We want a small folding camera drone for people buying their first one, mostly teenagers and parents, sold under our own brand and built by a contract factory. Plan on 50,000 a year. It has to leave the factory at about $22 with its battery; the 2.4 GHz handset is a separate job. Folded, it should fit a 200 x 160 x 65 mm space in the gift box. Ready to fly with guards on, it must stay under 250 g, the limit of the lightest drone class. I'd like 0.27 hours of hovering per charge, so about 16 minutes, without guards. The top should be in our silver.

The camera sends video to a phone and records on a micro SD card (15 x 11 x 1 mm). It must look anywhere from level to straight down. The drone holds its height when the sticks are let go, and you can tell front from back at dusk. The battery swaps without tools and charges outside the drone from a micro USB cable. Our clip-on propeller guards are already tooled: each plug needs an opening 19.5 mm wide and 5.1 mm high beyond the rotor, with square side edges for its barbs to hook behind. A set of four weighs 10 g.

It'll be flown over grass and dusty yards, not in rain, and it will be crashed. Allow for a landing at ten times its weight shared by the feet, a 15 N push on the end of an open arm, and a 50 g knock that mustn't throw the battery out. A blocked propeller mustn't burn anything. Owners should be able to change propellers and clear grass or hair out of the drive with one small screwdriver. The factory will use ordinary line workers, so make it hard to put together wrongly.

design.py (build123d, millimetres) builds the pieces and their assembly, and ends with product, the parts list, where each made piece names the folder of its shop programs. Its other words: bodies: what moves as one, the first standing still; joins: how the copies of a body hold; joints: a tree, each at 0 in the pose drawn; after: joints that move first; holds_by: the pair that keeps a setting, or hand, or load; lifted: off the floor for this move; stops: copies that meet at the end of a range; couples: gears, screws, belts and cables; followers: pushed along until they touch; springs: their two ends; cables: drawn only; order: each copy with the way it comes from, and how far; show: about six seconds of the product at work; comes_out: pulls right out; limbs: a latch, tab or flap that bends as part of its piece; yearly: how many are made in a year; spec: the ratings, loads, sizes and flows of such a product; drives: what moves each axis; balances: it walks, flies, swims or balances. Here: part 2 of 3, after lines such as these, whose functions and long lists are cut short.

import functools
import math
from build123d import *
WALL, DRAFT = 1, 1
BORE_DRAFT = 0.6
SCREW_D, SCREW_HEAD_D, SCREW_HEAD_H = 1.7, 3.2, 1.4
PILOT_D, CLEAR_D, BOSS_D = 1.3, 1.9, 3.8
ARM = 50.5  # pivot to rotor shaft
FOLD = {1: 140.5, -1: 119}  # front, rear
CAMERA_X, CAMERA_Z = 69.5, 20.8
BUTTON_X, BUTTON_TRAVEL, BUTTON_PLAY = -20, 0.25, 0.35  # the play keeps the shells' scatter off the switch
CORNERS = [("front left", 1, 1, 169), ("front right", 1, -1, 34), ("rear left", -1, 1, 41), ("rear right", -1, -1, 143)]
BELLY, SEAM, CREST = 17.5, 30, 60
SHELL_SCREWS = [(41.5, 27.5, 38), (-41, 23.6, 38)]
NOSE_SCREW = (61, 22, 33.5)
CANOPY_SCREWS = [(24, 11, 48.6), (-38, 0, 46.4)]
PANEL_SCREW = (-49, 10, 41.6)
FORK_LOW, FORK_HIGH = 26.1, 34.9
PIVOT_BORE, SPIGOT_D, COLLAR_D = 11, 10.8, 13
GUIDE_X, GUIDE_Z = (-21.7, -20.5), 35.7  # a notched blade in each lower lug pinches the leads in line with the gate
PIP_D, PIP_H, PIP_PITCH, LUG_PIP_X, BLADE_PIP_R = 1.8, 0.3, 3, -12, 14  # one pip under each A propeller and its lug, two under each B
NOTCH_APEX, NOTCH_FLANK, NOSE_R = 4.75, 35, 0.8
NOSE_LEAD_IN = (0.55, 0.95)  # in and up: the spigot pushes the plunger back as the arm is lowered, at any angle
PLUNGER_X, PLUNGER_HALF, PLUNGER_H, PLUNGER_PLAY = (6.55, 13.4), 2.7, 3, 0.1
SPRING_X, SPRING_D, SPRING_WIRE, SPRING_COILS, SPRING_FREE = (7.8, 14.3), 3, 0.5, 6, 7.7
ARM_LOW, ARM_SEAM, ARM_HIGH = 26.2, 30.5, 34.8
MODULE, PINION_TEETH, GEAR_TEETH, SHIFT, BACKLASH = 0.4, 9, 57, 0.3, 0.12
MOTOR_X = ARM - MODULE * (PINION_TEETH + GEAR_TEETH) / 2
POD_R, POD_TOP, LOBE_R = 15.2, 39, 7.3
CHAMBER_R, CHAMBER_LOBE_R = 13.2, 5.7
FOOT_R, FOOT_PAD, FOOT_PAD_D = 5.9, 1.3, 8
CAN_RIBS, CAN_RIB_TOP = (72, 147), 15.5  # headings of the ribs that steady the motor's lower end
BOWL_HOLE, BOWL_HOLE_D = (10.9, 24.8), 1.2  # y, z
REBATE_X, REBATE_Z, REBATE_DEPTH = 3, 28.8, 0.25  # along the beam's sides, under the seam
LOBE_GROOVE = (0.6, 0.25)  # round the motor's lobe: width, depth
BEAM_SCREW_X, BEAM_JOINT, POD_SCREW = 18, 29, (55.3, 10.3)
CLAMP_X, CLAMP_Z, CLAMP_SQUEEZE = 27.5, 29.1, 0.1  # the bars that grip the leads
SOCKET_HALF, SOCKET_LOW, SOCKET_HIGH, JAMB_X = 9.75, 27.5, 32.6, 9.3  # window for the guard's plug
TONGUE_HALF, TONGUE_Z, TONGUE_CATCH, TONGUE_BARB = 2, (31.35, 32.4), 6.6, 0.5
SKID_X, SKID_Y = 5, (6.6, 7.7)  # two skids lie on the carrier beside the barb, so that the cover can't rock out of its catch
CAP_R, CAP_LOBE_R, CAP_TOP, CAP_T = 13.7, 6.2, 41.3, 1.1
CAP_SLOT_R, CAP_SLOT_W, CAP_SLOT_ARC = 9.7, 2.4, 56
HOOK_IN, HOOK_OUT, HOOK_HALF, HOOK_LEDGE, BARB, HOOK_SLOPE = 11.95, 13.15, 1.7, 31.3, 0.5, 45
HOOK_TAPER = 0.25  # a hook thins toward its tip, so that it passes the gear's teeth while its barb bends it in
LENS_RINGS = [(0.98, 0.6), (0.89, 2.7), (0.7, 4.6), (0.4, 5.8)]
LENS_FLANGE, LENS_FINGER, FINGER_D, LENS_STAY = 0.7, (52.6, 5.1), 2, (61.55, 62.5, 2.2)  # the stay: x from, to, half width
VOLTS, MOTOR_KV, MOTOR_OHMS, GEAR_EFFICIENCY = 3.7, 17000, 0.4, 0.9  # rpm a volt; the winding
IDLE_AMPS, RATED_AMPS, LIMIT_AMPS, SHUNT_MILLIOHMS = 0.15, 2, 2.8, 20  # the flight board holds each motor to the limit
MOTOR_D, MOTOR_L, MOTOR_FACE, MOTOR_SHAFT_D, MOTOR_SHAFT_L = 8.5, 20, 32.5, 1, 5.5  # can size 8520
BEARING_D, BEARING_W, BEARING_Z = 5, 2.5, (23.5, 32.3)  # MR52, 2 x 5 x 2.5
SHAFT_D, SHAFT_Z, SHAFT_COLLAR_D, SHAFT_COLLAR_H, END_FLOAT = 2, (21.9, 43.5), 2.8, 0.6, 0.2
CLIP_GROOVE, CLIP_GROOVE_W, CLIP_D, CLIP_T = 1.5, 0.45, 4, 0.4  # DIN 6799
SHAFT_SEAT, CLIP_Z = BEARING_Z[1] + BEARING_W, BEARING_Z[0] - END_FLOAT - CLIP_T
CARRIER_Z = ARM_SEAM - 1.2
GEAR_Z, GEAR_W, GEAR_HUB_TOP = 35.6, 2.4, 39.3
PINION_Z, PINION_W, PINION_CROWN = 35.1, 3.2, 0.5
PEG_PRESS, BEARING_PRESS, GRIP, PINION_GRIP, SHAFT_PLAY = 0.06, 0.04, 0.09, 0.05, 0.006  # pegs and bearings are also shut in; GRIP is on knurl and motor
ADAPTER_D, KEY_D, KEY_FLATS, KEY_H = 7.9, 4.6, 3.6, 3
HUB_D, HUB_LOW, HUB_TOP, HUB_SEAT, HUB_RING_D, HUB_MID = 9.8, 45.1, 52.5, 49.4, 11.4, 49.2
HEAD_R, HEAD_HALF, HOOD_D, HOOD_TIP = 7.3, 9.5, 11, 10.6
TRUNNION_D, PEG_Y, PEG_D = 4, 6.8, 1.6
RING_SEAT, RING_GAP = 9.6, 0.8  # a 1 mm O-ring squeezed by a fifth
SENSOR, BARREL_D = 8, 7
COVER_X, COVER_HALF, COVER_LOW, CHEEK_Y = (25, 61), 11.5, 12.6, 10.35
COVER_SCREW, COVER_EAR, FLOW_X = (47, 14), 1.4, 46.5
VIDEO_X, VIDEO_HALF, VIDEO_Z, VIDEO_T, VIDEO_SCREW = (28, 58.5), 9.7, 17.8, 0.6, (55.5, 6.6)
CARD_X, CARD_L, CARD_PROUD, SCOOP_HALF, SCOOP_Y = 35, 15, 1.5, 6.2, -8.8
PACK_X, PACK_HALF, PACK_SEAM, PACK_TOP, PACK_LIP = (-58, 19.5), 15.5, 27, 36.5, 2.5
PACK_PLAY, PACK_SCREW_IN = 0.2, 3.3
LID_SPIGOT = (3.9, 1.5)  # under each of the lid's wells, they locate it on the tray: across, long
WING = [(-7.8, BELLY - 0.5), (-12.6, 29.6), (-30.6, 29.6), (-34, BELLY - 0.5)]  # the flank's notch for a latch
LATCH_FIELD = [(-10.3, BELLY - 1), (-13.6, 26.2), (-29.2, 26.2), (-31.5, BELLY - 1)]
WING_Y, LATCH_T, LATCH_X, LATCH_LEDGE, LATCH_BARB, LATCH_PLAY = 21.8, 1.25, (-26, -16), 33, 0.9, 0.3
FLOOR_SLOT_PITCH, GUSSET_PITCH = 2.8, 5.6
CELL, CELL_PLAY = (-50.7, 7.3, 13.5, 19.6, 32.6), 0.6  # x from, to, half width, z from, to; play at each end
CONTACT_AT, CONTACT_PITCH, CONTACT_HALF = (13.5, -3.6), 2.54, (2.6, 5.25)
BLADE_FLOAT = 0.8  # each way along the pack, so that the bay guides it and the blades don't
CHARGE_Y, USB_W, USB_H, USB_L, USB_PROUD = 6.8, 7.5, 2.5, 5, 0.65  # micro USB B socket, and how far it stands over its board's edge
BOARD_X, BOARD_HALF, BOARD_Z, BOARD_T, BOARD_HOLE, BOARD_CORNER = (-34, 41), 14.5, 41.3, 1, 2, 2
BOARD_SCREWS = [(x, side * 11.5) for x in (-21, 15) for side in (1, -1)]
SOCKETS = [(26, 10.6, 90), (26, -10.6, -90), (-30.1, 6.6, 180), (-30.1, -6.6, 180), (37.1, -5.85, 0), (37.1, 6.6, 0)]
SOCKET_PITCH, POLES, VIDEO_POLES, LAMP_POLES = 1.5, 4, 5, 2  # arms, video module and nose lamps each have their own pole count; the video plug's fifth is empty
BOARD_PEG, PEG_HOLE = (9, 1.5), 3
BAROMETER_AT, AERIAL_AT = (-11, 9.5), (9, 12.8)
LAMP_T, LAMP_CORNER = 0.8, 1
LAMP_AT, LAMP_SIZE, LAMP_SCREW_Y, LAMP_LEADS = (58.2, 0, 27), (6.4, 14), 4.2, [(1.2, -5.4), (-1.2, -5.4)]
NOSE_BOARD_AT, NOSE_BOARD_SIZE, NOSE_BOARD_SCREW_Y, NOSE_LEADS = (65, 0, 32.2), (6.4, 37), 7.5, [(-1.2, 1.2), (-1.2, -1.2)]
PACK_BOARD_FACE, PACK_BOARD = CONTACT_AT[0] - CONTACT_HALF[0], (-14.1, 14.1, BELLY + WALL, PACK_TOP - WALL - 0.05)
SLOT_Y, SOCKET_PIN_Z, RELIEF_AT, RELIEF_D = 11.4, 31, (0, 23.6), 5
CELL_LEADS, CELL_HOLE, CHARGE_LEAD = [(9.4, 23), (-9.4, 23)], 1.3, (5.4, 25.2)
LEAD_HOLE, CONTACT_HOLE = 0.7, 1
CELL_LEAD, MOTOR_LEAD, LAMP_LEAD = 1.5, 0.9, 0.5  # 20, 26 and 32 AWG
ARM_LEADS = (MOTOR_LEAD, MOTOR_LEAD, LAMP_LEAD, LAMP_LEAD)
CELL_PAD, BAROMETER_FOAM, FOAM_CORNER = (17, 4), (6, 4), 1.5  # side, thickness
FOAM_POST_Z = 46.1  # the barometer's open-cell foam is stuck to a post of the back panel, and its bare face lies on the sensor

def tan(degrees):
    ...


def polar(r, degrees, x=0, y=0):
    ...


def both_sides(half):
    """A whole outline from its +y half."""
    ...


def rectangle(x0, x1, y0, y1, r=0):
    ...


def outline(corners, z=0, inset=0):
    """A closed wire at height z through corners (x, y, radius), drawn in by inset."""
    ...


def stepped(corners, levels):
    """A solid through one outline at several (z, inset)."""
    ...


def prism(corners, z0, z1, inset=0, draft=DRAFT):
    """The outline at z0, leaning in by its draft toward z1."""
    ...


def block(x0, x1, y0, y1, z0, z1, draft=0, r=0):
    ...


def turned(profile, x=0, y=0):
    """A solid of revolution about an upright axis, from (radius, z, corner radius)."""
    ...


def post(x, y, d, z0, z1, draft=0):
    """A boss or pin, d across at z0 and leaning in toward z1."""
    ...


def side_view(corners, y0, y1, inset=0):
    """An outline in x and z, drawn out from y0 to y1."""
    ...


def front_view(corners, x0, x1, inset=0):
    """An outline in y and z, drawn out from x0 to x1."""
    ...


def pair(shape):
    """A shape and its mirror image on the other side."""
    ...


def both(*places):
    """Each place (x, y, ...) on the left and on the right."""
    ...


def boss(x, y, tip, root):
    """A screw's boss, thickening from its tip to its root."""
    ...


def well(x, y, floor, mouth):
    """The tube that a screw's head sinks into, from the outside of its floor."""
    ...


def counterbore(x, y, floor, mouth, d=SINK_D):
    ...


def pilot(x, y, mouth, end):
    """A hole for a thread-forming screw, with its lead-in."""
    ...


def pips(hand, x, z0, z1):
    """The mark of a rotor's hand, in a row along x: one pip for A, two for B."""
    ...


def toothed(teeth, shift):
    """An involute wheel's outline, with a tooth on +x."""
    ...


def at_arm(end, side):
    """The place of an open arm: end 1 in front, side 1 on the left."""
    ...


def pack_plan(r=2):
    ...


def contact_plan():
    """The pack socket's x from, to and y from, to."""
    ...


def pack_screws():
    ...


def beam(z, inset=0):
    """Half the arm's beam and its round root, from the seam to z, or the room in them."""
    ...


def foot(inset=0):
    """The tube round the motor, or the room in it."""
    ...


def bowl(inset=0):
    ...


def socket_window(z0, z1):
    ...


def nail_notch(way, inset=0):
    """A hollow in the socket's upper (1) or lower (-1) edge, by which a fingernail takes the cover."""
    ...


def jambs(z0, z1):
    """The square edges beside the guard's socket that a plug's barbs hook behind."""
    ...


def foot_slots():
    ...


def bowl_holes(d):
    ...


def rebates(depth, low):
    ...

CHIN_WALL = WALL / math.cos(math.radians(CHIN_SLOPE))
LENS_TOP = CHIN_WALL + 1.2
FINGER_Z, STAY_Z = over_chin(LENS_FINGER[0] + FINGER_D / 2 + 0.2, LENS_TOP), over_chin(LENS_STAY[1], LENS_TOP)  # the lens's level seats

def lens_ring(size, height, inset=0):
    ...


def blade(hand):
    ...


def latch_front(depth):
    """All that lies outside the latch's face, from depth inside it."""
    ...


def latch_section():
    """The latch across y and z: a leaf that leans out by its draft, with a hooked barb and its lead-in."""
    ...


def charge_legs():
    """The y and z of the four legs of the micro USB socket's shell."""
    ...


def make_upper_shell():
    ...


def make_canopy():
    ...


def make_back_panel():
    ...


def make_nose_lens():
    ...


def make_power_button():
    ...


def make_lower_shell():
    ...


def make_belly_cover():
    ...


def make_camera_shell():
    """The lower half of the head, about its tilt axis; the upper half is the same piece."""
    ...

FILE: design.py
# ---------------------------------------------------------------- Pack

def lid_spigot(x, y, play=0):
    d, length = LID_SPIGOT
    return turned([(0, PACK_SEAM + 0.1), ((d + play) / 2, PACK_SEAM + 0.1), ((d + play) / 2 - 0.03, PACK_SEAM - length + 0.4), ((d + play) / 2 - 0.25, PACK_SEAM - length - play), (0, PACK_SEAM - length - play)], x, y)


def lid_window(x0, x1, y0, y1):
    """Round a connector of this plan, with a lead-in from below."""
    under = PACK_TOP - WALL
    return stepped(rectangle(x0, x1, y0, y1), [(under - 0.05, -0.5), (under + 0.45, -0.1), (PACK_TOP + 0.1, -0.1)])


def make_pack_tray():
    floor, (low, high) = BELLY + WALL, LATCH_X
    tongue = [(high, WING[1][1] - 1), (high - 0.2, PACK_TOP), (low + 0.2, PACK_TOP), (low, WING[1][1] - 1)]
    with BuildPart() as tray:
        add(prism(pack_plan(), BELLY, PACK_SEAM, draft=BORE_DRAFT))
        add(block(PACK_X[1] - 3, PACK_X[1] + PACK_LIP, -PACK_HALF + 1, PACK_HALF - 1, BELLY, floor, r=1))
        # Each latch: a leaf on a wing of the floor, with a ribbed field for the thumb and a barbed tongue
        wing = side_view(WING, PACK_HALF - 1, WING_Y + 2, PACK_PLAY + 0.1)
        add(pair(wing & block(-40, 0, 0, WING_Y - 0.3, BELLY, floor)))
        add(pair(front_view(latch_section(), -40, 0) & wing.fuse(side_view(tongue, PACK_HALF, 30))))
        ribs = [block(x - 0.5, x + 0.5, 0, 30, SEAM, BELLY - 2, BORE_DRAFT) for x in (sum(LATCH_X) / 2 + 1.8 * k for k in range(-2, 3))]
        add(pair((side_view(LATCH_FIELD, 0, 30) & latch_front(0.3)).cut(*ribs)), mode=Mode.SUBTRACT)
        add(prism(pack_plan(), PACK_SEAM + 0.5, floor, WALL + 0.05, BORE_DRAFT), mode=Mode.SUBTRACT)
        # Three gussets inboard of each leaf, and ribs from them across the floor, carry the pack's weight
        gusset = [(PACK_HALF - 0.7, floor - 0.2), (WING_Y - LATCH_T, floor - 0.2), (WING_Y - LATCH_T, floor), (PACK_HALF - 0.7, PACK_SEAM - 0.1)]
        for x in (sum(LATCH_X) / 2 + GUSSET_PITCH * k for k in (-1, 0, 1)):
            add(pair(front_view(gusset, x - 1, x + 1) & block(x - 0.55, x + 0.55, 0, 30, floor - 0.2, PACK_SEAM, BORE_DRAFT)))
            add(block(x - 0.5, x + 0.5, 0.8 - PACK_HALF, PACK_HALF - 0.8, floor - 0.2, CELL[3]))
        # Bosses; the cell's rails, and its stops, which keep it clear of the lid's wells; the slots for the board
        corners = [rectangle(x - 3, x + 9, y - 3, y + 9, 3) if x > 0 else rectangle(x - 9, x + 3, y - 3, y + 9, 3) for x, y in pack_screws() if y > 0]
        add([half for corner in corners for half in pair(prism(corner, PACK_SEAM, floor - 0.2, draft=-BORE_DRAFT) & prism(pack_plan(), BELLY, SEAM, WALL / 2, 0))])
        add(pair(block(CELL[0] + 2, CELL[1] - 2, 11.5, 12.5, floor - 0.2, CELL[3])))
        rear, front, back, side = CELL[0] - CELL_PLAY, CELL[1] + CELL_PLAY, PACK_BOARD_FACE - BOARD_T, PACK_HALF - 0.7
        stops = [(PACK_X[0] + 0.7, rear, 5, 6.1), (front, back - 0.02, SLOT_Y, side), (PACK_BOARD_FACE + 0.02, PACK_BOARD_FACE + 1.15, SLOT_Y, side)]
        add([half for stop in stops for half in pair(block(*stop, floor - 0.2, PACK_SEAM - 0.1, BORE_DRAFT))])
        add([pilot(x, y, PACK_SEAM - LID_SPIGOT[1] - 0.1, floor + 1) for x, y in pack_screws()] + [lid_spigot(x, y, 0.1) for x, y in pack_screws()], mode=Mode.SUBTRACT)
        with BuildSketch(Plane.XY.offset(BELLY - 1)):
            with Locations((sum(LATCH_X) / 2, 0)), GridLocations(FLOOR_SLOT_PITCH, 0, 10, 1):
                SlotOverall(20, 1.2, rotation=90)
        extrude(amount=WALL + 1.5, mode=Mode.SUBTRACT)
    return tray.part


def make_pack_lid():
    lean, under, middle = (PACK_SEAM - BELLY) * tan(BORE_DRAFT), PACK_TOP - WALL, sum(PACK_X) / 2 - 2
    with BuildPart() as lid:
        add(stepped(pack_plan(), [(PACK_SEAM, lean), (PACK_TOP - 0.5, 2 * lean), (PACK_TOP, 2 * lean + 0.5)]))  # the chamfer leads it into the bay
        add(prism(pack_plan(), PACK_SEAM - 0.5, under, lean + WALL, BORE_DRAFT), mode=Mode.SUBTRACT)
        add([part for x, y in pack_screws() for part in (well(x, y, PACK_SEAM, under + 0.2), lid_spigot(x, y))])
        # A wall keeps the cell off the board's pins, and two slots take the board's upper corners
        back, side, low = PACK_BOARD_FACE - BOARD_T, PACK_HALF - 0.9, PACK_TOP - 7.5
        add(side_view([(back - 1.65, under + 0.2), (back - 0.5, under + 0.2), (back - 0.58, low), (back - 1.1, low), (back - 1.58, low + 1)], -side, side))
        for face, way in ((back, -1), (PACK_BOARD_FACE, 1)):
            jaw = [(0.05, under + 0.2), (1.15, under + 0.2), (1.1, under - 2.5), (0.5, under - 2.5), (0.07, under - 1.7)]
            add(pair(side_view([(face + way * reach, z) for reach, z in jaw], SLOT_Y, side)))
        add([hole for x, y in pack_screws() for hole in (counterbore(x, y, PACK_SEAM, PACK_TOP + 1), post(x, y, CLEAR_D, PACK_SEAM - 3, PACK_SEAM + 0.5))], mode=Mode.SUBTRACT)
        add([lid_window(*contact_plan()), lid_window(PACK_BOARD_FACE, PACK_BOARD_FACE + USB_H, CHARGE_Y - USB_W / 2, CHARGE_Y + USB_W / 2),
             block(middle - 9, middle + 9, -7.5, 7.5, PACK_TOP - 0.08, PACK_TOP + 1, r=2.5)], mode=Mode.SUBTRACT)
        with BuildSketch(Plane.XY.offset(under - 0.5)):
            with Locations((middle - 19, 0), (middle + 19, 0)), GridLocations(3.2, 3.5, 6, 7):
                Circle(0.8)
            with Locations((middle, 0)), GridLocations(3.2, 21, 6, 2):
                Circle(0.8)
        extrude(amount=2, mode=Mode.SUBTRACT)
    return lid.part


def make_cell_pad():
    with BuildPart() as pad:
        with BuildSketch():
            RectangleRounded(CELL_PAD[0], CELL_PAD[0], FOAM_CORNER)
        extrude(amount=CELL_PAD[1])
    return pad.part


def make_barometer_foam():
    with BuildPart() as foam:
        with BuildSketch():
            RectangleRounded(BAROMETER_FOAM[0], BAROMETER_FOAM[0], FOAM_CORNER)
        extrude(amount=BAROMETER_FOAM[1])
    return foam.part


# ---------------------------------------------------------------- Arms

def make_arm_top():
    deck = ARM_HIGH - WALL
    with BuildPart() as top:
        add(beam(ARM_HIGH))
        add(post(MOTOR_X, 0, 2 * (LOBE_R + LOBE_GROOVE[0]), ARM_HIGH - LOBE_GROOVE[1], POD_TOP), mode=Mode.SUBTRACT)
        add([turned([(0, ARM_SEAM), (r, ARM_SEAM), (r - 0.15, POD_TOP, 1.2), (0, POD_TOP)], x) for x, r in ((ARM, POD_R), (MOTOR_X, LOBE_R))])
        add(beam(ARM_HIGH, WALL) + [post(ARM, 0, 2 * (POD_R - WALL), ARM_SEAM - 0.5, deck, DRAFT)], mode=Mode.SUBTRACT)
        add([post(x, 0, 2 * r, ARM_HIGH, POD_TOP + 1, -BORE_DRAFT) for x, r in ((ARM, CHAMBER_R), (MOTOR_X, CHAMBER_LOBE_R))], mode=Mode.SUBTRACT)
        # Bosses, the rib that keeps the detent down, the leads' clamp and the ledges for the cap's hooks
        add([boss(BEAM_SCREW_X, 0, BEAM_JOINT, deck + 0.2)] + [boss(x, y, ARM_SEAM, deck + 0.2) for x, y in both(POD_SCREW)])
        add(pair(Pos(ARM, 0) * Rot(0, 0, 65) * block(12.5, POD_R - 0.7, -0.5, 0.5, ARM_SEAM + 0.3, deck + 0.2)))
        add(block(PLUNGER_X[0], BEAM_SCREW_X - 1, -0.5, 0.5, ARM_LOW + WALL + PLUNGER_H + 2 * PLUNGER_PLAY, deck + 0.2, -BORE_DRAFT))
        add([block(CLAMP_X, CLAMP_X + WALL, y0, y1, CLAMP_Z + d - CLAMP_SQUEEZE, deck + 0.2, -BORE_DRAFT) for y0, y1, d in ((-4.5, 3, MOTOR_LEAD), (-6.7, -4, LAMP_LEAD))])
        add(pair(block(ARM - HOOK_HALF, ARM + HOOK_HALF, HOOK_OUT + 0.05, POD_R - 0.6, deck + 0.2, HOOK_LEDGE, BORE_DRAFT)))
        add([pilot(BEAM_SCREW_X, 0, BEAM_JOINT, deck)] + [pilot(x, y, ARM_SEAM, ARM_HIGH + 0.1) for x, y in both(POD_SCREW)], mode=Mode.SUBTRACT)
        # Pivot bore, ways for bearing tube, pinion and the cap's hooks, guard socket with its nail notch
        add([post(x, 0, d, deck - 0.5, ARM_HIGH + 0.5) for x, d in ((0, PIVOT_BORE), (ARM, 7.4), (MOTOR_X, 6))], mode=Mode.SUBTRACT)
        add(pair(block(ARM - HOOK_HALF - 0.2, ARM + HOOK_HALF + 0.2, HOOK_IN - 0.8, HOOK_OUT + 0.05, deck - 0.5, ARM_HIGH + 0.5)), mode=Mode.SUBTRACT)
        add(pair(block(ARM - HOOK_HALF - 0.2, ARM + HOOK_HALF + 0.2, HOOK_IN, HOOK_OUT + BARB - 0.05, ARM_HIGH, POD_TOP + 1, -BORE_DRAFT)), mode=Mode.SUBTRACT)
        add(jambs(ARM_SEAM, deck + 0.2) + [block(ARM + TONGUE_CATCH, ARM + TONGUE_CATCH + WALL, -TONGUE_HALF - 0.2, TONGUE_HALF + 0.2, TONGUE_Z[1] + 0.05, deck + 0.2)])
        add(socket_window(ARM_SEAM - 1, SOCKET_HIGH), mode=Mode.SUBTRACT)
        add(nail_notch(1), mode=Mode.SUBTRACT)
    return top.part


def make_arm_bottom():
    floor = ARM_LOW + WALL
    with BuildPart() as bottom:
        add(beam(ARM_LOW))
        add(rebates(REBATE_DEPTH, REBATE_Z), mode=Mode.SUBTRACT)
        add([foot(), post(MOTOR_X, 0, FOOT_PAD_D, FOOT_PAD + 0.2, 0, 8)])
        add(bowl())
        add(beam(ARM_LOW, WALL), mode=Mode.SUBTRACT)
        add(foot(WALL), mode=Mode.SUBTRACT)
        add(bowl(WALL), mode=Mode.SUBTRACT)
        # Wells, the motor's rest and ribs, the detent's guide, the leads' clamp and the tabs that locate the top
        add([well(BEAM_SCREW_X, 0, BEAM_JOINT, floor - 0.2)] + pair(well(*POD_SCREW, CARRIER_Z, 12) & bowl(WALL / 2)))
        add(block(MOTOR_X - 7, MOTOR_X + 3, -0.45, 0.45, MOTOR_FACE - MOTOR_L - 0.1, FOOT_PAD + 0.8, -BORE_DRAFT) & foot(WALL / 2))
        r = MOTOR_D / 2
        rib = side_view([(r - 0.13, FOOT_PAD + 0.8), (r, CAN_RIB_TOP - 1.2), (r + 0.6, CAN_RIB_TOP), (r + 3, CAN_RIB_TOP), (r + 3, FOOT_PAD + 0.8)], -1, 1) & block(0, 9, -0.4, 0.4, CAN_RIB_TOP, FOOT_PAD, -BORE_DRAFT)
        add([half for heading in CAN_RIBS for half in pair((Pos(MOTOR_X, 0) * Rot(0, 0, heading) * rib) & foot(WALL / 2))])
        way, front, top = PLUNGER_HALF + PLUNGER_PLAY, PLUNGER_X[0] - 0.15, floor + PLUNGER_H - 0.1
        guide = block(front - WALL, SPRING_X[1] + 1.2, -way - WALL, way + WALL, floor - 0.2, top)
        add(guide - [block(front, SPRING_X[1], -way, way, ARM_LOW, ARM_SEAM), block(0, front + 1, -1.3, 1.3, ARM_LOW, ARM_SEAM)])
        add(block(CLAMP_X, CLAMP_X + WALL, -7.3, 7.3, floor - 0.2, CLAMP_Z))
        for x in (11, 26):
            add(pair(front_view([(7.1, floor - 0.2), (8.5, floor - 0.2), (8.5, ARM_SEAM), (8.1, ARM_SEAM), (7.9, ARM_SEAM + 1.2), (7.2, ARM_SEAM + 1.2)], 0, 40) & block(x, x + 3, 0, 10, floor - 0.2, ARM_HIGH, BORE_DRAFT)))
        add([jamb & bowl(WALL / 2) for jamb in jambs(20, ARM_SEAM)])
        add([counterbore(BEAM_SCREW_X, 0, BEAM_JOINT, ARM_LOW - 1)] + pair(counterbore(*POD_SCREW, CARRIER_Z, 12)), mode=Mode.SUBTRACT)
        add([post(0, 0, PIVOT_BORE, ARM_LOW - 1, floor + 0.5), socket_window(SOCKET_LOW, ARM_SEAM + 1), nail_notch(-1)] + foot_slots() + bowl_holes(BOWL_HOLE_D), mode=Mode.SUBTRACT)
        add(Solid.make_loft([lens_ring(1, -1, -0.05), lens_ring(1, CHIN_WALL + 0.1, -0.05)], ruled=True), mode=Mode.SUBTRACT)
        add(block(ARM + 12.35, ARM + 13.35, -1.5, 1.5, SOCKET_LOW - 3, SOCKET_LOW + 1.5, BORE_DRAFT) & bowl(WALL / 2))  # stop behind the socket cover
    return bottom.part


def make_pod_cap():
    """About the rotor shaft. Its barbs slope both ways: with the propeller off it is prised up by a slot, to clean the gears."""
    lobe, crest, tip = MOTOR_X - ARM, HOOK_LEDGE - BARB * tan(HOOK_SLOPE), HOOK_LEDGE - 2.3
    hook = [(HOOK_IN, CAP_TOP - 0.6), (HOOK_OUT, CAP_TOP - 0.6), (HOOK_OUT, HOOK_LEDGE), (HOOK_OUT + BARB, crest), (HOOK_OUT + BARB, crest - 0.3), (HOOK_OUT - 0.05, tip), (HOOK_IN + HOOK_TAPER, tip)]
    with BuildPart() as cap:
        for x, r, lip in ((0, CAP_R, CHAMBER_R - 0.05), (lobe, CAP_LOBE_R, CHAMBER_LOBE_R - 0.05)):
            add(turned([(0, POD_TOP - 0.8), (lip - 0.2, POD_TOP - 0.8), (lip, POD_TOP), (r, POD_TOP), (r - 0.05, CAP_TOP, 1.3), (0, CAP_TOP)], x))
        add([turned([(0, POD_TOP - 1), (r, POD_TOP - 1), (r, CAP_TOP - CAP_T, 0.4), (0, CAP_TOP - CAP_T)], x) for x, r in ((0, CHAMBER_R - 1.25), (lobe, CHAMBER_LOBE_R - 1.25))], mode=Mode.SUBTRACT)
        add(pair(front_view(hook, -3, 3) & block(-HOOK_HALF, HOOK_HALF, 0, 20, CAP_TOP, tip - 1, BORE_DRAFT)))
        with BuildSketch(Plane.XY.offset(POD_TOP)):
            Circle(ADAPTER_D / 2 + 0.35)
            with Locations((lobe, 0)):
                Circle(1.7)
            for heading in (0, 115, -115):
                SlotArc(Edge.make_three_point_arc(*(polar(CAP_SLOT_R, heading + k * CAP_SLOT_ARC / 2) for k in (-1, 0, 1))), CAP_SLOT_W)
        extrude(amount=3, mode=Mode.SUBTRACT)
    return cap.part


def make_socket_cover():
    """The blank in the guard's socket, about the rotor shaft. Tabs and skids guide it, and a barbed tongue in the middle holds it until a fingernail draws it out."""
    low, high, half = SOCKET_LOW + 0.1, SOCKET_HIGH - 0.1, SOCKET_HALF - 0.1
    middle, (under, over), crest = (low + high) / 2, TONGUE_Z, TONGUE_CATCH - TONGUE_BARB
    tab = [(11, half - 1.2), (11, half), (JAMB_X - 0.4, half), (JAMB_X - 1.4, half - 0.3), (JAMB_X - 1.4, half - 1.2)]
    tongue = [(POD_R - 1.2, under), (POD_R - 1.2, over), (TONGUE_CATCH, over), (crest, over + TONGUE_BARB), (crest - 0.3, over + TONGUE_BARB), (crest - 1.9, over - 0.1), (crest - 1.9, under)]
    skid = [(12.2, ARM_SEAM + 0.03), (12.2, over), (SKID_X, over), (SKID_X, ARM_SEAM + 0.4), (SKID_X + 0.7, ARM_SEAM + 0.03)]
    with BuildPart() as cover:
        add(turned([(POD_R - 1.75, low), (POD_R - 0.2, low), (POD_R - 0.1, middle), (POD_R - 0.2, high), (POD_R - 1.8, high), (POD_R - 1.85, under)]))
        add(stepped(rectangle(0, 20, -half, half), [(low, 0.05), (middle, 0), (high, 0.05)]), mode=Mode.INTERSECT)
        add(pair(stepped(tab, [(low + 0.3, 0.04), (middle, 0.01), (high - 0.3, 0.04)])))
        add(side_view(tongue, -TONGUE_HALF, TONGUE_HALF))
        add(pair(side_view(skid, *SKID_Y)))
    return cover.part


def make_foot_lens():
    with BuildPart() as lens:
        add(Solid.make_loft([lens_ring(1, CHIN_WALL)] + [lens_ring(1, 0)] + [lens_ring(size, -depth) for size, depth in LENS_RINGS], ruled=True))
        add(Solid.make_loft([lens_ring(1, height, -LENS_FLANGE) for height in (CHIN_WALL, LENS_TOP)], ruled=True))
        # Three level seats on the flange, for the carrier's fingers and stay
        (x, y), reach, over_flange = LENS_FINGER, FINGER_D / 2 + 0.2, Solid.make_loft([lens_ring(1, height, 0.05 - LENS_FLANGE) for height in (LENS_TOP - 0.3, LENS_TOP + 2)], ruled=True)
        seats = pair(block(x - reach, x + reach + 0.3, y - 3, y + 3, 0, FINGER_Z)) + [block(LENS_STAY[0] - 0.3, LENS_STAY[1] + 1, -LENS_STAY[2] - 0.2, LENS_STAY[2] + 0.2, 0, STAY_Z)]
        add([seat & over_flange for seat in seats])
        add(Solid.make_loft([lens_ring(1, LENS_TOP + 2, 1.15)] + [lens_ring(size, 0.55 * depth ** 0.7 - depth, 1.35) for size, depth in LENS_RINGS], ruled=True), mode=Mode.SUBTRACT)
    return lens.part


def make_detent_plunger():
    """A fork round the spring, with its nose seated in the notch."""
    nose, (front, back) = NOTCH_APEX + NOSE_R * math.hypot(1, tan(NOTCH_FLANK)), PLUNGER_X
    with BuildPart() as plunger:
        with BuildSketch():
            with Locations(((front + back) / 2, 0)):
                RectangleRounded(back - front, 2 * PLUNGER_HALF, 0.3)
            with Locations((nose, 0)):
                Rectangle(front - nose + 0.5, 2 * NOSE_R, align=(Align.MIN, Align.CENTER))
            with Locations((SPRING_X[0], 0)):
                Rectangle(back, SPRING_D + 0.3, align=(Align.MIN, Align.CENTER), mode=Mode.SUBTRACT)
        extrude(amount=PLUNGER_H)
        add(turned([(0, 0), (NOSE_R - NOSE_LEAD_IN[0], 0), (NOSE_R, NOSE_LEAD_IN[1]), (NOSE_R, PLUNGER_H), (0, PLUNGER_H)], nose))
    return plunger.part


def make_detent_spring():
    with BuildPart() as spring:
        with BuildSketch():
            Circle(SPRING_D / 2)
            Circle(SPRING_D / 2 - SPRING_WIRE, mode=Mode.SUBTRACT)
        extrude(amount=SPRING_X[1] - SPRING_X[0])
    return spring.part


def make_carrier():
    """Holds motor and rotor bearings at their centre distance. Glass-filled, it keeps its grip on the motor in damp and heat."""
    mid, seat, low, high = (CARRIER_Z + ARM_SEAM) / 2, (BEARING_D - BEARING_PRESS) / 2, BEARING_Z[0], BEARING_Z[1] + BEARING_W
    grip, socket_low = (MOTOR_D - GRIP) / 2, ARM_LOW
    lamp = (LAMP_AT[0], LAMP_SCREW_Y)
    plan = [(MOTOR_X, 4.6), (49, 5.5, 3), (52.9, 12.6, 2), (57.7, 12.3, 2), (58, 7.5, 1), (61, 6, 2), (LENS_STAY[1], LENS_STAY[2] + 0.5, 0.5)]
    with BuildPart() as carrier:
        add(prism(both_sides(plan), CARRIER_Z, ARM_SEAM, draft=0))
        add([turned([(0, low), (3.55, low), (3.65, mid), (3.58, high), (0, high)], ARM),
             turned([(0, socket_low), (5.3, socket_low), (5.37, mid), (5.3, ARM_HIGH - WALL), (0, ARM_HIGH - WALL)], MOTOR_X), boss(*lamp, LAMP_AT[2], mid), boss(*lamp, LAMP_AT[2] + 4.8, mid)])
        # Webs from the bearing tube to the motor's socket and to each ear
        ear = Pos(ARM, 0) * Rot(0, 0, math.degrees(math.atan2(POD_SCREW[1], POD_SCREW[0] - ARM)))
        add(pair(ear * block(3, 9, -0.5, 0.5, mid, ARM_HIGH - WALL - 0.1, BORE_DRAFT)))
        add([block(MOTOR_X + 4.8, ARM - 3, -0.5, 0.5, mid, end, BORE_DRAFT) for end in (socket_low + 0.3, ARM_HIGH - WALL - 0.1)])
        # Two fingers, webbed to the bearing tube, and a stay stand on the foot lens's seats
        finger = Pos(ARM, 0) * Rot(0, 0, math.degrees(math.atan2(LENS_FINGER[1], LENS_FINGER[0] - ARM)))
        add(pair(post(*LENS_FINGER, FINGER_D, FINGER_Z, mid, -BORE_DRAFT)) + pair(finger * block(3, 5.3, -0.5, 0.5, mid, low + 0.3, BORE_DRAFT)))
        add(block(LENS_STAY[0], LENS_STAY[1] - 0.05, -LENS_STAY[2], LENS_STAY[2], STAY_Z, mid, -BORE_DRAFT))
        add(turned([(0, low), (seat + 0.3, low), (seat, low + 0.3), (seat, low + BEARING_W), (2.2, low + BEARING_W), (2.15, mid), (2.2, BEARING_Z[1]), (seat, BEARING_Z[1]),
                    (seat, high - 0.3), (seat + 0.3, high), (0, high)], ARM), mode=Mode.SUBTRACT)
        add(turned([(0, socket_low), (grip + 0.3, socket_low), (grip, socket_low + 0.5), (grip, MOTOR_FACE), (2.8, MOTOR_FACE), (2.8, ARM_HIGH), (0, ARM_HIGH)], MOTOR_X), mode=Mode.SUBTRACT)
        add(block(MOTOR_X - 7, MOTOR_X - 3, -2.2, 2.2, socket_low - 1, CARRIER_Z, DRAFT), mode=Mode.SUBTRACT)  # way for the motor's leads
        add([post(x, y, CLEAR_D, ARM_LOW, ARM_HIGH) for x, y in both(POD_SCREW)] + [pilot(*lamp, LAMP_AT[2], ARM_HIGH)], mode=Mode.SUBTRACT)
    return carrier.part


def make_pinion():
    """Pressed on until the motor's shaft meets the end of its bore."""
    bore, depth = (MOTOR_SHAFT_D - PINION_GRIP) / 2, MOTOR_FACE + MOTOR_SHAFT_L - PINION_Z
    with BuildPart() as pinion:
        extrude(toothed(PINION_TEETH, SHIFT), PINION_W, dir=(0, 0, 1))
        add(post(0, 0, 2.4, PINION_W, PINION_W + PINION_CROWN, 10))
        add(turned([(0, 0), (bore + 0.2, 0), (bore, 0.3), (bore, depth), (0, depth)]), mode=Mode.SUBTRACT)
    return pinion.part

def make_main_gear():
    bore, foot_z = (SHAFT_D - GRIP) / 2, SHAFT_SEAT + SHAFT_COLLAR_H - GEAR_Z
    with BuildPart() as gear:
        extrude(toothed(GEAR_TEETH, -SHIFT), GEAR_W, dir=(0, 0, 1))
        Cylinder(9.6, 3 * GEAR_W, mode=Mode.SUBTRACT)
        with Locations((0, 0, GEAR_W / 2)), PolarLocations(5.7, 6):
            Box(8.4, 1.4, 1.2)
        add(turned([(0, foot_z), (2.2, foot_z), (2.2, GEAR_W / 2), (2.15, GEAR_HUB_TOP - GEAR_Z), (0, GEAR_HUB_TOP - GEAR_Z)]))
        add(turned([(0, foot_z), (bore + 0.15, foot_z), (bore, foot_z + 0.3), (bore, 5), (0, 5)]), mode=Mode.SUBTRACT)
    return gear.part


def shaft_profile(stock=0):
    """Chamfered end, journal, collar and the end that is knurled."""
    r, knurl, collar, (low, high), shoulder = (SHAFT_D - SHAFT_PLAY) / 2 + stock, SHAFT_D / 2, SHAFT_COLLAR_D / 2, SHAFT_Z, SHAFT_SEAT + SHAFT_COLLAR_H
    return [(0, low), (r - 0.2 - stock, low), (r, low + 0.3), (r, SHAFT_SEAT), (collar, SHAFT_SEAT), (collar, shoulder), (knurl, shoulder), (knurl, high - 0.3), (knurl - 0.2, high), (0, high)]


def make_rotor_shaft():
    with BuildPart() as shaft:
        add(turned(shaft_profile()))
        add(turned(rectangle(CLIP_GROOVE / 2, SHAFT_D, CLIP_Z, CLIP_Z + CLIP_GROOVE_W)), mode=Mode.SUBTRACT)
    return shaft.part


def key(play=0):
    """The adapter's spigot, with the two flats that drive the propeller."""
    return post(0, 0, KEY_D + play, HUB_LOW - 0.2, HUB_LOW + KEY_H) & block(-5, 5, -(KEY_FLATS + play) / 2, (KEY_FLATS + play) / 2, HUB_LOW - 1, HUB_TOP)


def make_propeller_adapter():
    r, bore, low, under = ADAPTER_D / 2, (SHAFT_D - GRIP) / 2, GEAR_HUB_TOP, HUB_LOW - 1.3
    with BuildPart() as adapter:
        add(turned([(0, low), (1.85, low), (1.91, under), (2.95, under), (3.05, low), (r, low), (r - 0.07, HUB_LOW), (0, HUB_LOW)]))
        add(key())
        add([turned([(0, low), (bore + 0.2, low), (bore, low + 0.3), (bore, SHAFT_Z[1] + 0.2), (0, SHAFT_Z[1] + 0.2)]), pilot(0, 0, HUB_LOW + KEY_H, SHAFT_Z[1])], mode=Mode.SUBTRACT)
    return adapter.part


def propeller(hand):
    """hand 1 lifts when it turns anticlockwise, seen from above."""
    r, ring = HUB_D / 2, HUB_RING_D / 2
    with BuildPart() as rotor:
        add(turned([(0, HUB_LOW), (r - 0.1, HUB_LOW, 0.4), (r, HUB_MID - 2), (ring, HUB_MID - 1.4, 0.5), (ring, HUB_MID + 1.4, 0.5), (r, HUB_MID + 2), (r - 0.05, HUB_TOP, 0.4), (0, HUB_TOP)]))
        one = blade(hand)
        marks = pips(hand, BLADE_PIP_R, HUB_MID - 0.2, HUB_MID - 0.9 - PIP_H)
        add([turn * part for turn in (Rot(0, 0, 0), Rot(0, 0, 180)) for part in (one, *marks)])
        add([key(0.1), post(0, 0, CLEAR_D, HUB_LOW, HUB_TOP), post(0, 0, 6.8, HUB_SEAT, HUB_TOP + 1, -2)], mode=Mode.SUBTRACT)
    return rotor.part


def make_propeller_a():
    return propeller(-1)


def make_propeller_b():
    return propeller(1)


# ---------------------------------------------------------------- Boards, bare

def contact_pins():
    return [(CONTACT_AT[0], CONTACT_AT[1] + (k - 1.5) * CONTACT_PITCH) for k in range(4)]


def bare_board(corners, thickness, holes):
    with BuildPart() as board:
        extrude(Face(outline(corners)), thickness, dir=(0, 0, 1))
        for d, places in holes:
            with Locations(*places):
                Cylinder(d / 2, 3 * thickness, mode=Mode.SUBTRACT)
    return board.part


def centred(size):
    return rectangle(-size[0] / 2, size[0] / 2, -size[1] / 2, size[1] / 2, LAMP_CORNER)


def make_flight_board():
    return bare_board(rectangle(*BOARD_X, -BOARD_HALF, BOARD_HALF, BOARD_CORNER), BOARD_T, [(BOARD_HOLE, BOARD_SCREWS), (CONTACT_HOLE, contact_pins()), (LEAD_HOLE, [AERIAL_AT]), (PEG_HOLE, [BOARD_PEG])])


def socket_pins():
    return [(y, SOCKET_PIN_Z) for _, y in contact_pins()]


def make_pack_board():
    holes = [(RELIEF_D, [RELIEF_AT]), (CELL_HOLE, CELL_LEADS), (LEAD_HOLE, [CHARGE_LEAD]), (CONTACT_HOLE, socket_pins()), (0.7, charge_legs())]
    return bare_board(rectangle(*PACK_BOARD, LAMP_CORNER), BOARD_T, holes)


def make_front_lamp_board():
    return bare_board(centred(LAMP_SIZE), LAMP_T, [(BOARD_HOLE, [(0, LAMP_SCREW_Y)]), (LEAD_HOLE, LAMP_LEADS)])


def make_rear_lamp_board():
    return make_front_lamp_board()


def make_nose_lamp_board():
    return bare_board(centred(NOSE_BOARD_SIZE), LAMP_T, [(BOARD_HOLE, both((0, NOSE_BOARD_SCREW_Y))), (LEAD_HOLE, NOSE_LEADS)])


# ---------------------------------------------------------------- Bought parts

def solid_of(adds, cuts=()):
    with BuildPart() as part:
        add(adds)
        if cuts:
            add(cuts, mode=Mode.SUBTRACT)
    return part.part


def make_screw(length):
    r, head = SCREW_D / 2, SCREW_HEAD_D / 2
    body = turned([(0, -length), (0.15, -length), (r, 0.8 * SCREW_D - length), (r, 0), (head, 0), (head, 0.8), (1.1, SCREW_HEAD_H), (0, SCREW_HEAD_H)])
    return solid_of([body], [Rot(0, 0, turn) * block(-0.9, 0.9, -0.2, 0.2, 0.7, 2) for turn in (0, 90)])


def make_motor_can():
    r = MOTOR_D / 2
    return solid_of([turned([(0, -MOTOR_L), (r, -MOTOR_L), (r, 0, 0.4), (1.5, 0), (1.5, 0.6), (0.52, 0.6), (0.52, -MOTOR_L + 2), (0, -MOTOR_L + 2)])])


def make_motor_shaft():
    return solid_of([post(0, 0, MOTOR_SHAFT_D, -MOTOR_L + 2.05, MOTOR_SHAFT_L)])


def make_bearing_outer():
    return solid_of([turned([(2.1, 0), (BEARING_D / 2, 0), (BEARING_D / 2, BEARING_W), (2.1, BEARING_W), (2.1, BEARING_W - 0.2), (1.48, BEARING_W - 0.2),
                             (1.48, 1.55), (1.23, 1.55), (1.23, 0.95), (1.48, 0.95), (1.48, 0.2), (2.1, 0.2)])])


def make_bearing_inner():
    return solid_of([turned(rectangle(SHAFT_D / 2, 1.45, 0, BEARING_W))], [turned(rectangle(1.2, 2, 0.93, 1.57))])


def make_shaft_clip():
    """Its mouth faces -x."""
    mouth = both_sides([(0, 0.64), (-0.7, 0.64), (-CLIP_D / 2, 1.1)])
    return solid_of([post(0, 0, CLIP_D, 0, CLIP_T)], [post(0, 0, CLIP_GROOVE, -1, 1), prism(mouth, -1, 1, draft=0)])


def make_o_ring():
    with BuildPart() as ring:
        Torus(TRUNNION_D / 2 + 0.5, 0.5)
    return ring.part


def make_camera_module():
    return solid_of([block(-2, 2.5, -SENSOR / 2, SENSOR / 2, -SENSOR / 2, SENSOR / 2),
                     Rot(0, 90, 0) * turned([(0, 2), (BARREL_D / 2, 2), (BARREL_D / 2, HOOD_TIP - 1.45), (2.9, HOOD_TIP - 1.45), (2.9, HOOD_TIP - 0.9), (1.4, HOOD_TIP - 0.9), (0, HOOD_TIP - 0.6)])])


def make_video_module():
    """Wi-Fi video board: shield can and sockets above; card holder and downward camera below."""
    top = VIDEO_Z + VIDEO_T
    return solid_of([block(*VIDEO_X, -VIDEO_HALF, VIDEO_HALF, VIDEO_Z, top, r=1), block(30, 46, -7, 7, top, top + 2), block(48.5, 52.5, -8.5, -2.5, top, top + 2.5), block(55, 58, -3.5, 3.5, top, top + 1.2),
                     block(CARD_X - 5.9, CARD_X + 5.9, -VIDEO_HALF, 4.5, VIDEO_Z - 1.8, VIDEO_Z), block(FLOW_X - 4, FLOW_X + 4, -4, 4, COVER_LOW + 1.9, VIDEO_Z), post(FLOW_X, 0, 5, COVER_LOW, COVER_LOW + 2)],
                    [post(x, y, BOARD_HOLE, VIDEO_Z - 1, top + 1) for x, y in both(VIDEO_SCREW)] + [block(CARD_X - 5.6, CARD_X + 5.6, -VIDEO_HALF - 1, CARD_L - COVER_HALF - CARD_PROUD, VIDEO_Z - 1.5, VIDEO_Z - 0.4)])


def make_switch_body():
    return solid_of([block(-2.6, 2.6, -2.6, 2.6, 0, 1, r=0.8)], [post(0, 0, 2.1, 0.5 - BUTTON_TRAVEL, 2)])


def make_switch_plunger():
    return solid_of([post(0, 0, 2, 0.5, 1.5)])


def plug_half(poles):
    return poles * SOCKET_PITCH / 2 + 0.9


def make_socket(poles):
    """It faces +x."""
    half = plug_half(poles)
    return solid_of([block(-3, 3, -half - 1.4, half + 1.4, 0, 2)], [block(-1.5, 4, -half, half, 0.3, 1.7), block(0, 4, -1, 1, 1, 3), block(-1.5, 1.5, -half - 0.6, half + 0.6, 0.3, 3)])


def make_plug(poles):
    half = plug_half(poles)
    barbs = both_sides([(1.45, half + 0.35), (1.2, half + 0.35), (0, half - 0.05)])
    return solid_of([block(-1.5, 4.5, -half, half, 0.3, 1.7), block(0, 4.5, -0.95, 0.95, 1, 2), prism(barbs, 0.4, 1.6, draft=0)])


def contact_blades(play, z0, z1):
    return [block(x - 1.2 - play, x + 1.2 + play, y - 0.25, y + 0.25, z0, z1) for x, y in contact_pins()]


def make_pack_plug():
    body = Pos(*CONTACT_AT) * block(-2.3, 2.3, -5.25, 5.25, PACK_TOP + 0.3, BOARD_Z)
    return solid_of([body] + contact_blades(0, PACK_TOP - 4.5, PACK_TOP + 1) + [post(x, y, 0.9, BOARD_Z - 1, BOARD_Z + BOARD_T + 0.6) for x, y in contact_pins()])


def board_pins(places, d):
    """Solder pins through the pack board."""
    return [PACK_BOARD_PLACE * post(y, z, d, -0.3, BOARD_T + 0.3) for y, z in places]


def make_pack_socket():
    return solid_of([block(*contact_plan(), PACK_TOP - 7, PACK_TOP)] + board_pins(socket_pins(), 0.9), contact_blades(BLADE_FLOAT, PACK_TOP - 5.5, PACK_TOP + 1))


def make_charging_port():
    """Micro USB B: a mouth of 6.9 x 1.85."""
    place, (w, h) = Pos(PACK_BOARD_FACE + USB_H / 2, CHARGE_Y, PACK_BOARD[3] + USB_PROUD), (USB_W / 2, USB_H / 2)
    mouth = block(-0.925, 0.925, -3.45, 3.45, -4, 1) - block(-0.1, 0.5, -2.5, 2.5, -5, -0.8)
    return solid_of([place * block(-h, h, -w, w, -USB_L - 0.2, 0)] + board_pins(charge_legs(), 0.45), [place * mouth])


def make_cell():
    x0, x1, half, z0, z1 = CELL
    return solid_of([front_view(rectangle(-half, half, z0, z1, 1.5), x0, x1), block(x1 - 1, x1 + 1, -7.5, 7.5, z0 + 2, z0 + 8)])  # the protection board lies at its front


# ---------------------------------------------------------------- Places

ARMS = [at_arm(end, side) for _, end, side, _ in CORNERS]
PODS = [arm * Pos(ARM, 0) for arm in ARMS]
ROTORS = [Location(pod.position, (0, 0, heading)) for pod, (*_, heading) in zip(PODS, CORNERS)]
HEAD = Pos(CAMERA_X, 0, CAMERA_Z)
BOARD_TOP = BOARD_Z + BOARD_T
SPRING_Z = ARM_LOW + WALL + SPRING_D / 2
*PLUGS, VIDEO_PLUG, LAMP_PLUG = [Location((x, y, BOARD_TOP), (0, 0, way)) for x, y, way in SOCKETS]
LAMP_PLACE = Pos(LAMP_AT) * Rot(0, 180, 0)  # lamp side down
NOSE_PLACE = Pos(NOSE_BOARD_AT) * Pos(0, 0, LAMP_T) * Rot(180, 0, 0)  # likewise: its side-view lamps lie level with the middle of the windows
PACK_BOARD_PLACE = Location(Plane.YZ.offset(PACK_BOARD_FACE - BOARD_T))


def upward(x, y, seat):
    """A screw that is driven from below."""
    return Location((x, y, seat), (180, 0, 0))


if __name__ == "__main__":
    screw_4, screw_5, screw_6 = (make_screw(length) for length in (4, 5, 6))
    arm_top, arm_bottom, pod_cap, socket_cover, foot_lens = make_arm_top(), make_arm_bottom(), make_pod_cap(), make_socket_cover(), make_foot_lens()
    plunger, detent_spring = make_detent_plunger(), make_detent_spring()
    carrier, pinion, main_gear, rotor_shaft, adapter = make_carrier(), make_pinion(), make_main_gear(), make_rotor_shaft(), make_propeller_adapter()
    propeller_a, propeller_b, camera_shell, front_lamp, rear_lamp = make_propeller_a(), make_propeller_b(), make_camera_shell(), make_front_lamp_board(), make_rear_lamp_board()
    motor_can, motor_shaft, bearing_outer, bearing_inner = make_motor_can(), make_motor_shaft(), make_bearing_outer(), make_bearing_inner()
    shaft_clip, o_ring, socket, plug = make_shaft_clip(), make_o_ring(), make_socket(POLES), make_plug(POLES)
    assembly = Compound(children=[
        Location() * make_lower_shell(),  # Lower shell-1
        Location() * make_upper_shell(),  # Upper shell-1
        Location() * make_canopy(),  # Canopy-1
        Location() * make_back_panel(),  # Back panel-1
        Location() * make_nose_lens(),  # Nose lens-1
        Pos(BUTTON_X, 0) * make_power_button(),  # Power button-1
        Location() * make_belly_cover(),  # Belly cover-1
        Location() * make_video_module(),  # Video module-1
        *[HEAD * Rot(turn, 0, 0) * camera_shell for turn in (0, 180)],  # Camera shell
        HEAD * make_camera_module(),  # Camera module-1
        *[HEAD * Pos(0, side * (RING_SEAT + RING_GAP / 2)) * Rot(90, 0, 0) * o_ring for side in (1, -1)],  # Friction ring
        Pos(0, 0, BOARD_Z) * make_flight_board(),  # Flight board-1
        Pos(BUTTON_X, 0, BOARD_TOP) * make_switch_body(),  # Switch body-1
        Pos(BUTTON_X, 0, BOARD_TOP) * make_switch_plunger(),  # Switch plunger-1
        Pos(*BAROMETER_AT, FOAM_POST_Z - BAROMETER_FOAM[1]) * make_barometer_foam(),  # Barometer foam-1
        Location() * make_pack_plug(),  # Pack plug-1
        *[place * socket for place in PLUGS],  # Wire socket
        *[place * plug for place in PLUGS],  # Wire plug
        VIDEO_PLUG * make_socket(VIDEO_POLES),  # Video socket-1
        VIDEO_PLUG * make_plug(VIDEO_POLES),  # Video plug-1
        LAMP_PLUG * make_socket(LAMP_POLES),  # Lamp socket-1
        LAMP_PLUG * make_plug(LAMP_POLES),  # Lamp plug-1
        NOSE_PLACE * make_nose_lamp_board(),  # Nose lamp board-1
        Location() * make_pack_tray(),  # Pack tray-1
        Location() * make_pack_lid(),  # Pack lid-1
        Location() * make_cell(),  # Cell-1
        Pos(sum(PACK_X) / 2 - 2, 0, PACK_TOP - WALL - CELL_PAD[1]) * make_cell_pad(),  # Cell pad-1
        PACK_BOARD_PLACE * make_pack_board(),  # Pack board-1
        Location() * make_pack_socket(),  # Pack socket-1
        Location() * make_charging_port(),  # Charging port-1
        *[arm * arm_top for arm in ARMS],  # Arm top
        *[arm * arm_bottom for arm in ARMS],  # Arm bottom
        *[arm * Pos(0, 0, ARM_LOW + WALL) * plunger for arm in ARMS],  # Detent plunger
        *[arm * Pos(SPRING_X[0], 0, SPRING_Z) * Rot(0, 90, 0) * detent_spring for arm in ARMS],  # Detent spring
        *[arm * foot_lens for arm in ARMS],  # Foot lens
        *[arm * carrier for arm in ARMS],  # Carrier
        *[pod * pod_cap for pod in PODS],  # Pod cap
        *[pod * socket_cover for pod in PODS],  # Socket cover
        *[arm * LAMP_PLACE * front_lamp for arm in ARMS[:2]],  # Front lamp board
        *[arm * LAMP_PLACE * rear_lamp for arm in ARMS[2:]],  # Rear lamp board
        *[arm * Pos(MOTOR_X, 0, MOTOR_FACE) * motor_can for arm in ARMS],  # Motor can
        *[arm * Pos(MOTOR_X, 0, MOTOR_FACE) * motor_shaft for arm in ARMS],  # Motor shaft
        *[arm * Pos(MOTOR_X, 0, PINION_Z) * pinion for arm in ARMS],  # Pinion
        *[pod * Pos(0, 0, z) * bearing_outer for z in BEARING_Z for pod in PODS],  # Bearing outer ring
        *[pod * Pos(0, 0, z) * bearing_inner for z in BEARING_Z for pod in PODS],  # Bearing inner ring
        *[pod * rotor_shaft for pod in PODS],  # Rotor shaft
        *[pod * Pos(0, 0, CLIP_Z) * shaft_clip for pod in PODS],  # Shaft clip
        *[pod * Pos(0, 0, GEAR_Z) * main_gear for pod in PODS],  # Main gear
        *[rotor * adapter for rotor in ROTORS],  # Propeller adapter
        *[ROTORS[k] * propeller_a for k in (0, 3)],  # Propeller A
        *[ROTORS[k] * propeller_b for k in (1, 2)],  # Propeller B
        *[rotor * Pos(0, 0, HUB_SEAT) * screw_5 for rotor in ROTORS],  # Propeller screw
        *[arm * upward(BEAM_SCREW_X, 0, BEAM_JOINT - WALL) * screw_5 for arm in ARMS],  # Beam screw
        *[arm * upward(x, y, CARRIER_Z - WALL) * screw_6 for x, y in both(POD_SCREW) for arm in ARMS],  # Pod screw
        *[arm * upward(LAMP_AT[0], LAMP_SCREW_Y, LAMP_AT[2] - LAMP_T) * screw_5 for arm in ARMS],  # Lamp screw
        *[arm * Pos(0, 0, FORK_HIGH + WALL) * screw_6 for arm in ARMS],  # Pivot screw
        *[upward(x, y, z - WALL) * screw_6 for x, y, z in both(*SHELL_SCREWS, NOSE_SCREW)],  # Belly screw
        *[upward(x, y, z - WALL) * screw_5 for x, y, z in both(*CANOPY_SCREWS, PANEL_SCREW)],  # Canopy screw
        *[Pos(x, y, BOARD_TOP) * screw_5 for x, y in BOARD_SCREWS],  # Board screw
        *[Pos(NOSE_BOARD_AT) * Pos(x, y, LAMP_T) * screw_4 for x, y in both((0, NOSE_BOARD_SCREW_Y))],  # Nose board screw
        *[upward(x, y, BELLY - COVER_EAR) * screw_5 for x, y in both(COVER_SCREW)],  # Cover screw
        *[Pos(x, y, VIDEO_Z + VIDEO_T) * screw_4 for x, y in both(VIDEO_SCREW)],  # Video screw
        *[Pos(x, y, PACK_SEAM + WALL) * screw_6 for x, y in pack_screws()],  # Pack screw
    ])


# ---------------------------------------------------------------- Product

UP, DOWN = [0, 0, 1], [0, 0, -1]
NAMES = [corner[0] for corner in CORNERS]
PROPELLERS = ["Propeller A-1", "Propeller B-1", "Propeller B-2", "Propeller A-2"]
LAMPS = ["Front lamp board-1", "Front lamp board-2", "Rear lamp board-1", "Rear lamp board-2"]
SPIN = [-end * side for _, end, side, _ in CORNERS]  # 1: anticlockwise from above
FOLDED = [end * side * FOLD[end] for _, end, side, _ in CORNERS]
# The blades are turned to lie along the body when their arm is folded; the front arms fold first.
STOW_HEADING = [-1, 1, -3, 3]
RATIO = GEAR_TEETH / PINION_TEETH
LATCH_TRAVEL, PLUNGER_TRAVEL = 5, SPRING_X[1] - PLUNGER_X[1]
STACK = (-1.2, -0.25, 0.55, 1.15)  # the four leads of an arm, side by side
BEND, PLUG_END = 3.4, 4.5  # a lead's bend radius, in diameters; the back of a plug
# From a left lug's root to its plug: front, rear.
LEAD_ROUTES = {1: [(46.6, 26.5, 36.3), (43, 21.3, 38.6), (33, 21.5, 42.8)], -1: [(-47.5, 28, 36.3), (-46.8, 19, 38.8), (-42.5, 11, 42)]}
# All four arm plugs have one pin-out, so the front right and rear left leads take half a twist along that way: degrees at each point.
LEAD_TWIST = {1: (0, 0, 0), -1: (30, 90, 150)}
MOTOR = f"coreless brushed motor 8520, {VOLTS} V, {MOTOR_KV} rpm/V, {MOTOR_OHMS} ohm, {RATED_AMPS} A, with knurled shaft, two clockwise and two anticlockwise"
# A motor's leads, plus first, by its sense from above. The gears reverse it: a clockwise propeller A takes an anticlockwise motor.
MOTOR_COLOURS = {1: ("white", "black"), -1: ("red", "blue")}
BEARING = "ball bearing MR52ZZ, 2 x 5 x 2.5"
SWITCH = "tact switch TL3342, 5.2 x 5.2 x 1.5, 1.6 N"


def rotor_torque(amps):
    """N m at the propeller."""
    return round((amps - IDLE_AMPS) * 30 / (math.pi * MOTOR_KV) * RATIO * GEAR_EFFICIENCY, 4)


def blades(k, heading, fold=0):
    """The rotor's angle that lays its blades at this heading."""
    return {f"{NAMES[k]} rotor": (heading - fold - CORNERS[k][3] + 90) % 180 - 90}


def stowed(k):
    return blades(k, STOW_HEADING[k], FOLDED[k])


def folds(angle, *corners):
    return {f"{NAMES[k]} fold": FOLDED[k] * angle for k in corners}


def copies(name, *numbers):
    return [f"{name}-{n}" for n in numbers]


def every(name, count):
    return copies(name, *range(1, count + 1))


def of_arm(k, *names):
    return [f"{name}-{k + 1}" for name in names]


def made(material, finish):
    return {"material": material, "finish": finish}


def bought(name, finish, grams, material):
    return {"bought": name, "finish": finish, "grams": grams, "material": material}


def put(names, way=None, travel=30):
    return {"put": names, "from": way, "travel": travel} if way else {"put": names}


def spot(place, *point):
    return list((place * Pos(*point)).position)


def on(body, *points, place=Location()):
    return [(body, Vector(spot(place, *point))) for point in points]


def cable(d, colour, corners):
    """A lead from corner to corner, with its bends rounded."""
    legs = [b - a for (_, a), (_, b) in zip(corners, corners[1:])]
    bends = [0, *(tan(a.get_angle(b) / 2) for a, b in zip(legs, legs[1:])), 0]
    room = [leg.length / (a + b) for leg, a, b in zip(legs, bends, bends[1:])]
    through = [(*corners[0], legs[0])]
    for k, (body, corner) in enumerate(corners[1:-1], 1):
        r, a, b = min(room[k - 1], room[k], BEND * d) * 0.98, legs[k - 1].normalized(), legs[k].normalized()
        middle = [(body, corner + (b - a).normalized() * r * (math.hypot(1, bends[k]) - 1), a + b)] if bends[k] > 0.5 else []
        through += [(body, corner - a * r * bends[k], a), *middle, (body, corner + b * r * bends[k], b)]
    through.append((*corners[-1], legs[-1]))
    return {"d": d, "finish": f"{colour} plastic", "through": [[body, list(point), list(way.normalized())] for body, point, way in through]}


def arm_leads(k):
    """Motor pair and lamp pair: through the beam's clamp, round the pivot post on the side that folding slackens, through the lug's guide and to their plug."""
    name, end, side, _ = CORNERS[k]
    fold, leads = end * side, []
    for n, colour in enumerate(MOTOR_COLOURS[-SPIN[k]] + ("yellow", "green")):
        d, level, lane = ARM_LEADS[n], 32 + STACK[n], STACK[n] * 1.1
        gripped = CLAMP_Z + (d - CLAMP_SQUEEZE) / 2
        if n < 2:
            y, low, rise = fold * (1.5 - 3 * n), MOTOR_FACE - MOTOR_L, MOTOR_X - 4.65
            start = [(MOTOR_X + 1.4, y, low), (MOTOR_X + 1.4, y, low - 3.1), (rise, y, low - 3.1), (rise, y, gripped), (CLAMP_X - 2, y, gripped), (BEAM_SCREW_X + 1.5, fold * 3.7, level)]
        else:
            x, y, _ = spot(LAMP_PLACE, *LAMP_LEADS[n - 2])
            start = [(x, y, LAMP_AT[2]), (x, y, 28.9), (53.5, -5.4 - 0.55 * n, 28.9), (MOTOR_X, -4.9 - 0.55 * n, 28.9), (CLAMP_X + 4, -4.4 - 0.55 * n, gripped),
                     (CLAMP_X - 2.5, -4.4 - 0.55 * n, gripped), (BEAM_SCREW_X + 4, fold * 3.4, level)]
        notched = (fold * (sum(ARM_LEADS[:n]) + (d - sum(ARM_LEADS)) / 2) * 0.96, GUIDE_Z + MOTOR_LEAD / 2)
        hinge = [(-1.8 - lane * 0.4, fold * (3.7 - max(lane, 0) * 0.8), level - 0.3), (-4.3, fold * (0.2 + lane), 36.3), (GUIDE_X[1] + 4, *notched), (GUIDE_X[0] - 2, *notched)]
        route, inside = LEAD_ROUTES[end], []
        for a, p, b, twist in zip([spot(at_arm(end, 1), GUIDE_X[0] - 2, 0, GUIDE_Z), *route], route, [*route[1:], spot(PLUGS[k - k % 2], PLUG_END, 0, 1)], LEAD_TWIST[fold]):
            across = (Vector(b[1] - a[1], a[0] - b[0]).normalized() * (end * lane)).rotate(Axis((0, 0, 0), Vector(a) - Vector(b)), twist)
            inside.append((p[0] + across.X, side * (p[1] + across.Y), p[2] + across.Z))
        pin = SOCKET_PITCH * (n - 1.5)
        corners = (on(f"{name} arm", *start, (6, fold * 2.6, level), place=ARMS[k]) + on("frame", *hinge, place=ARMS[k]) + on("frame", *inside)
                   + on("frame", (PLUG_END + 3.5, pin, 1), (PLUG_END, pin, 1), place=PLUGS[k]))
        leads.append(cable(d, colour, corners))
    return leads
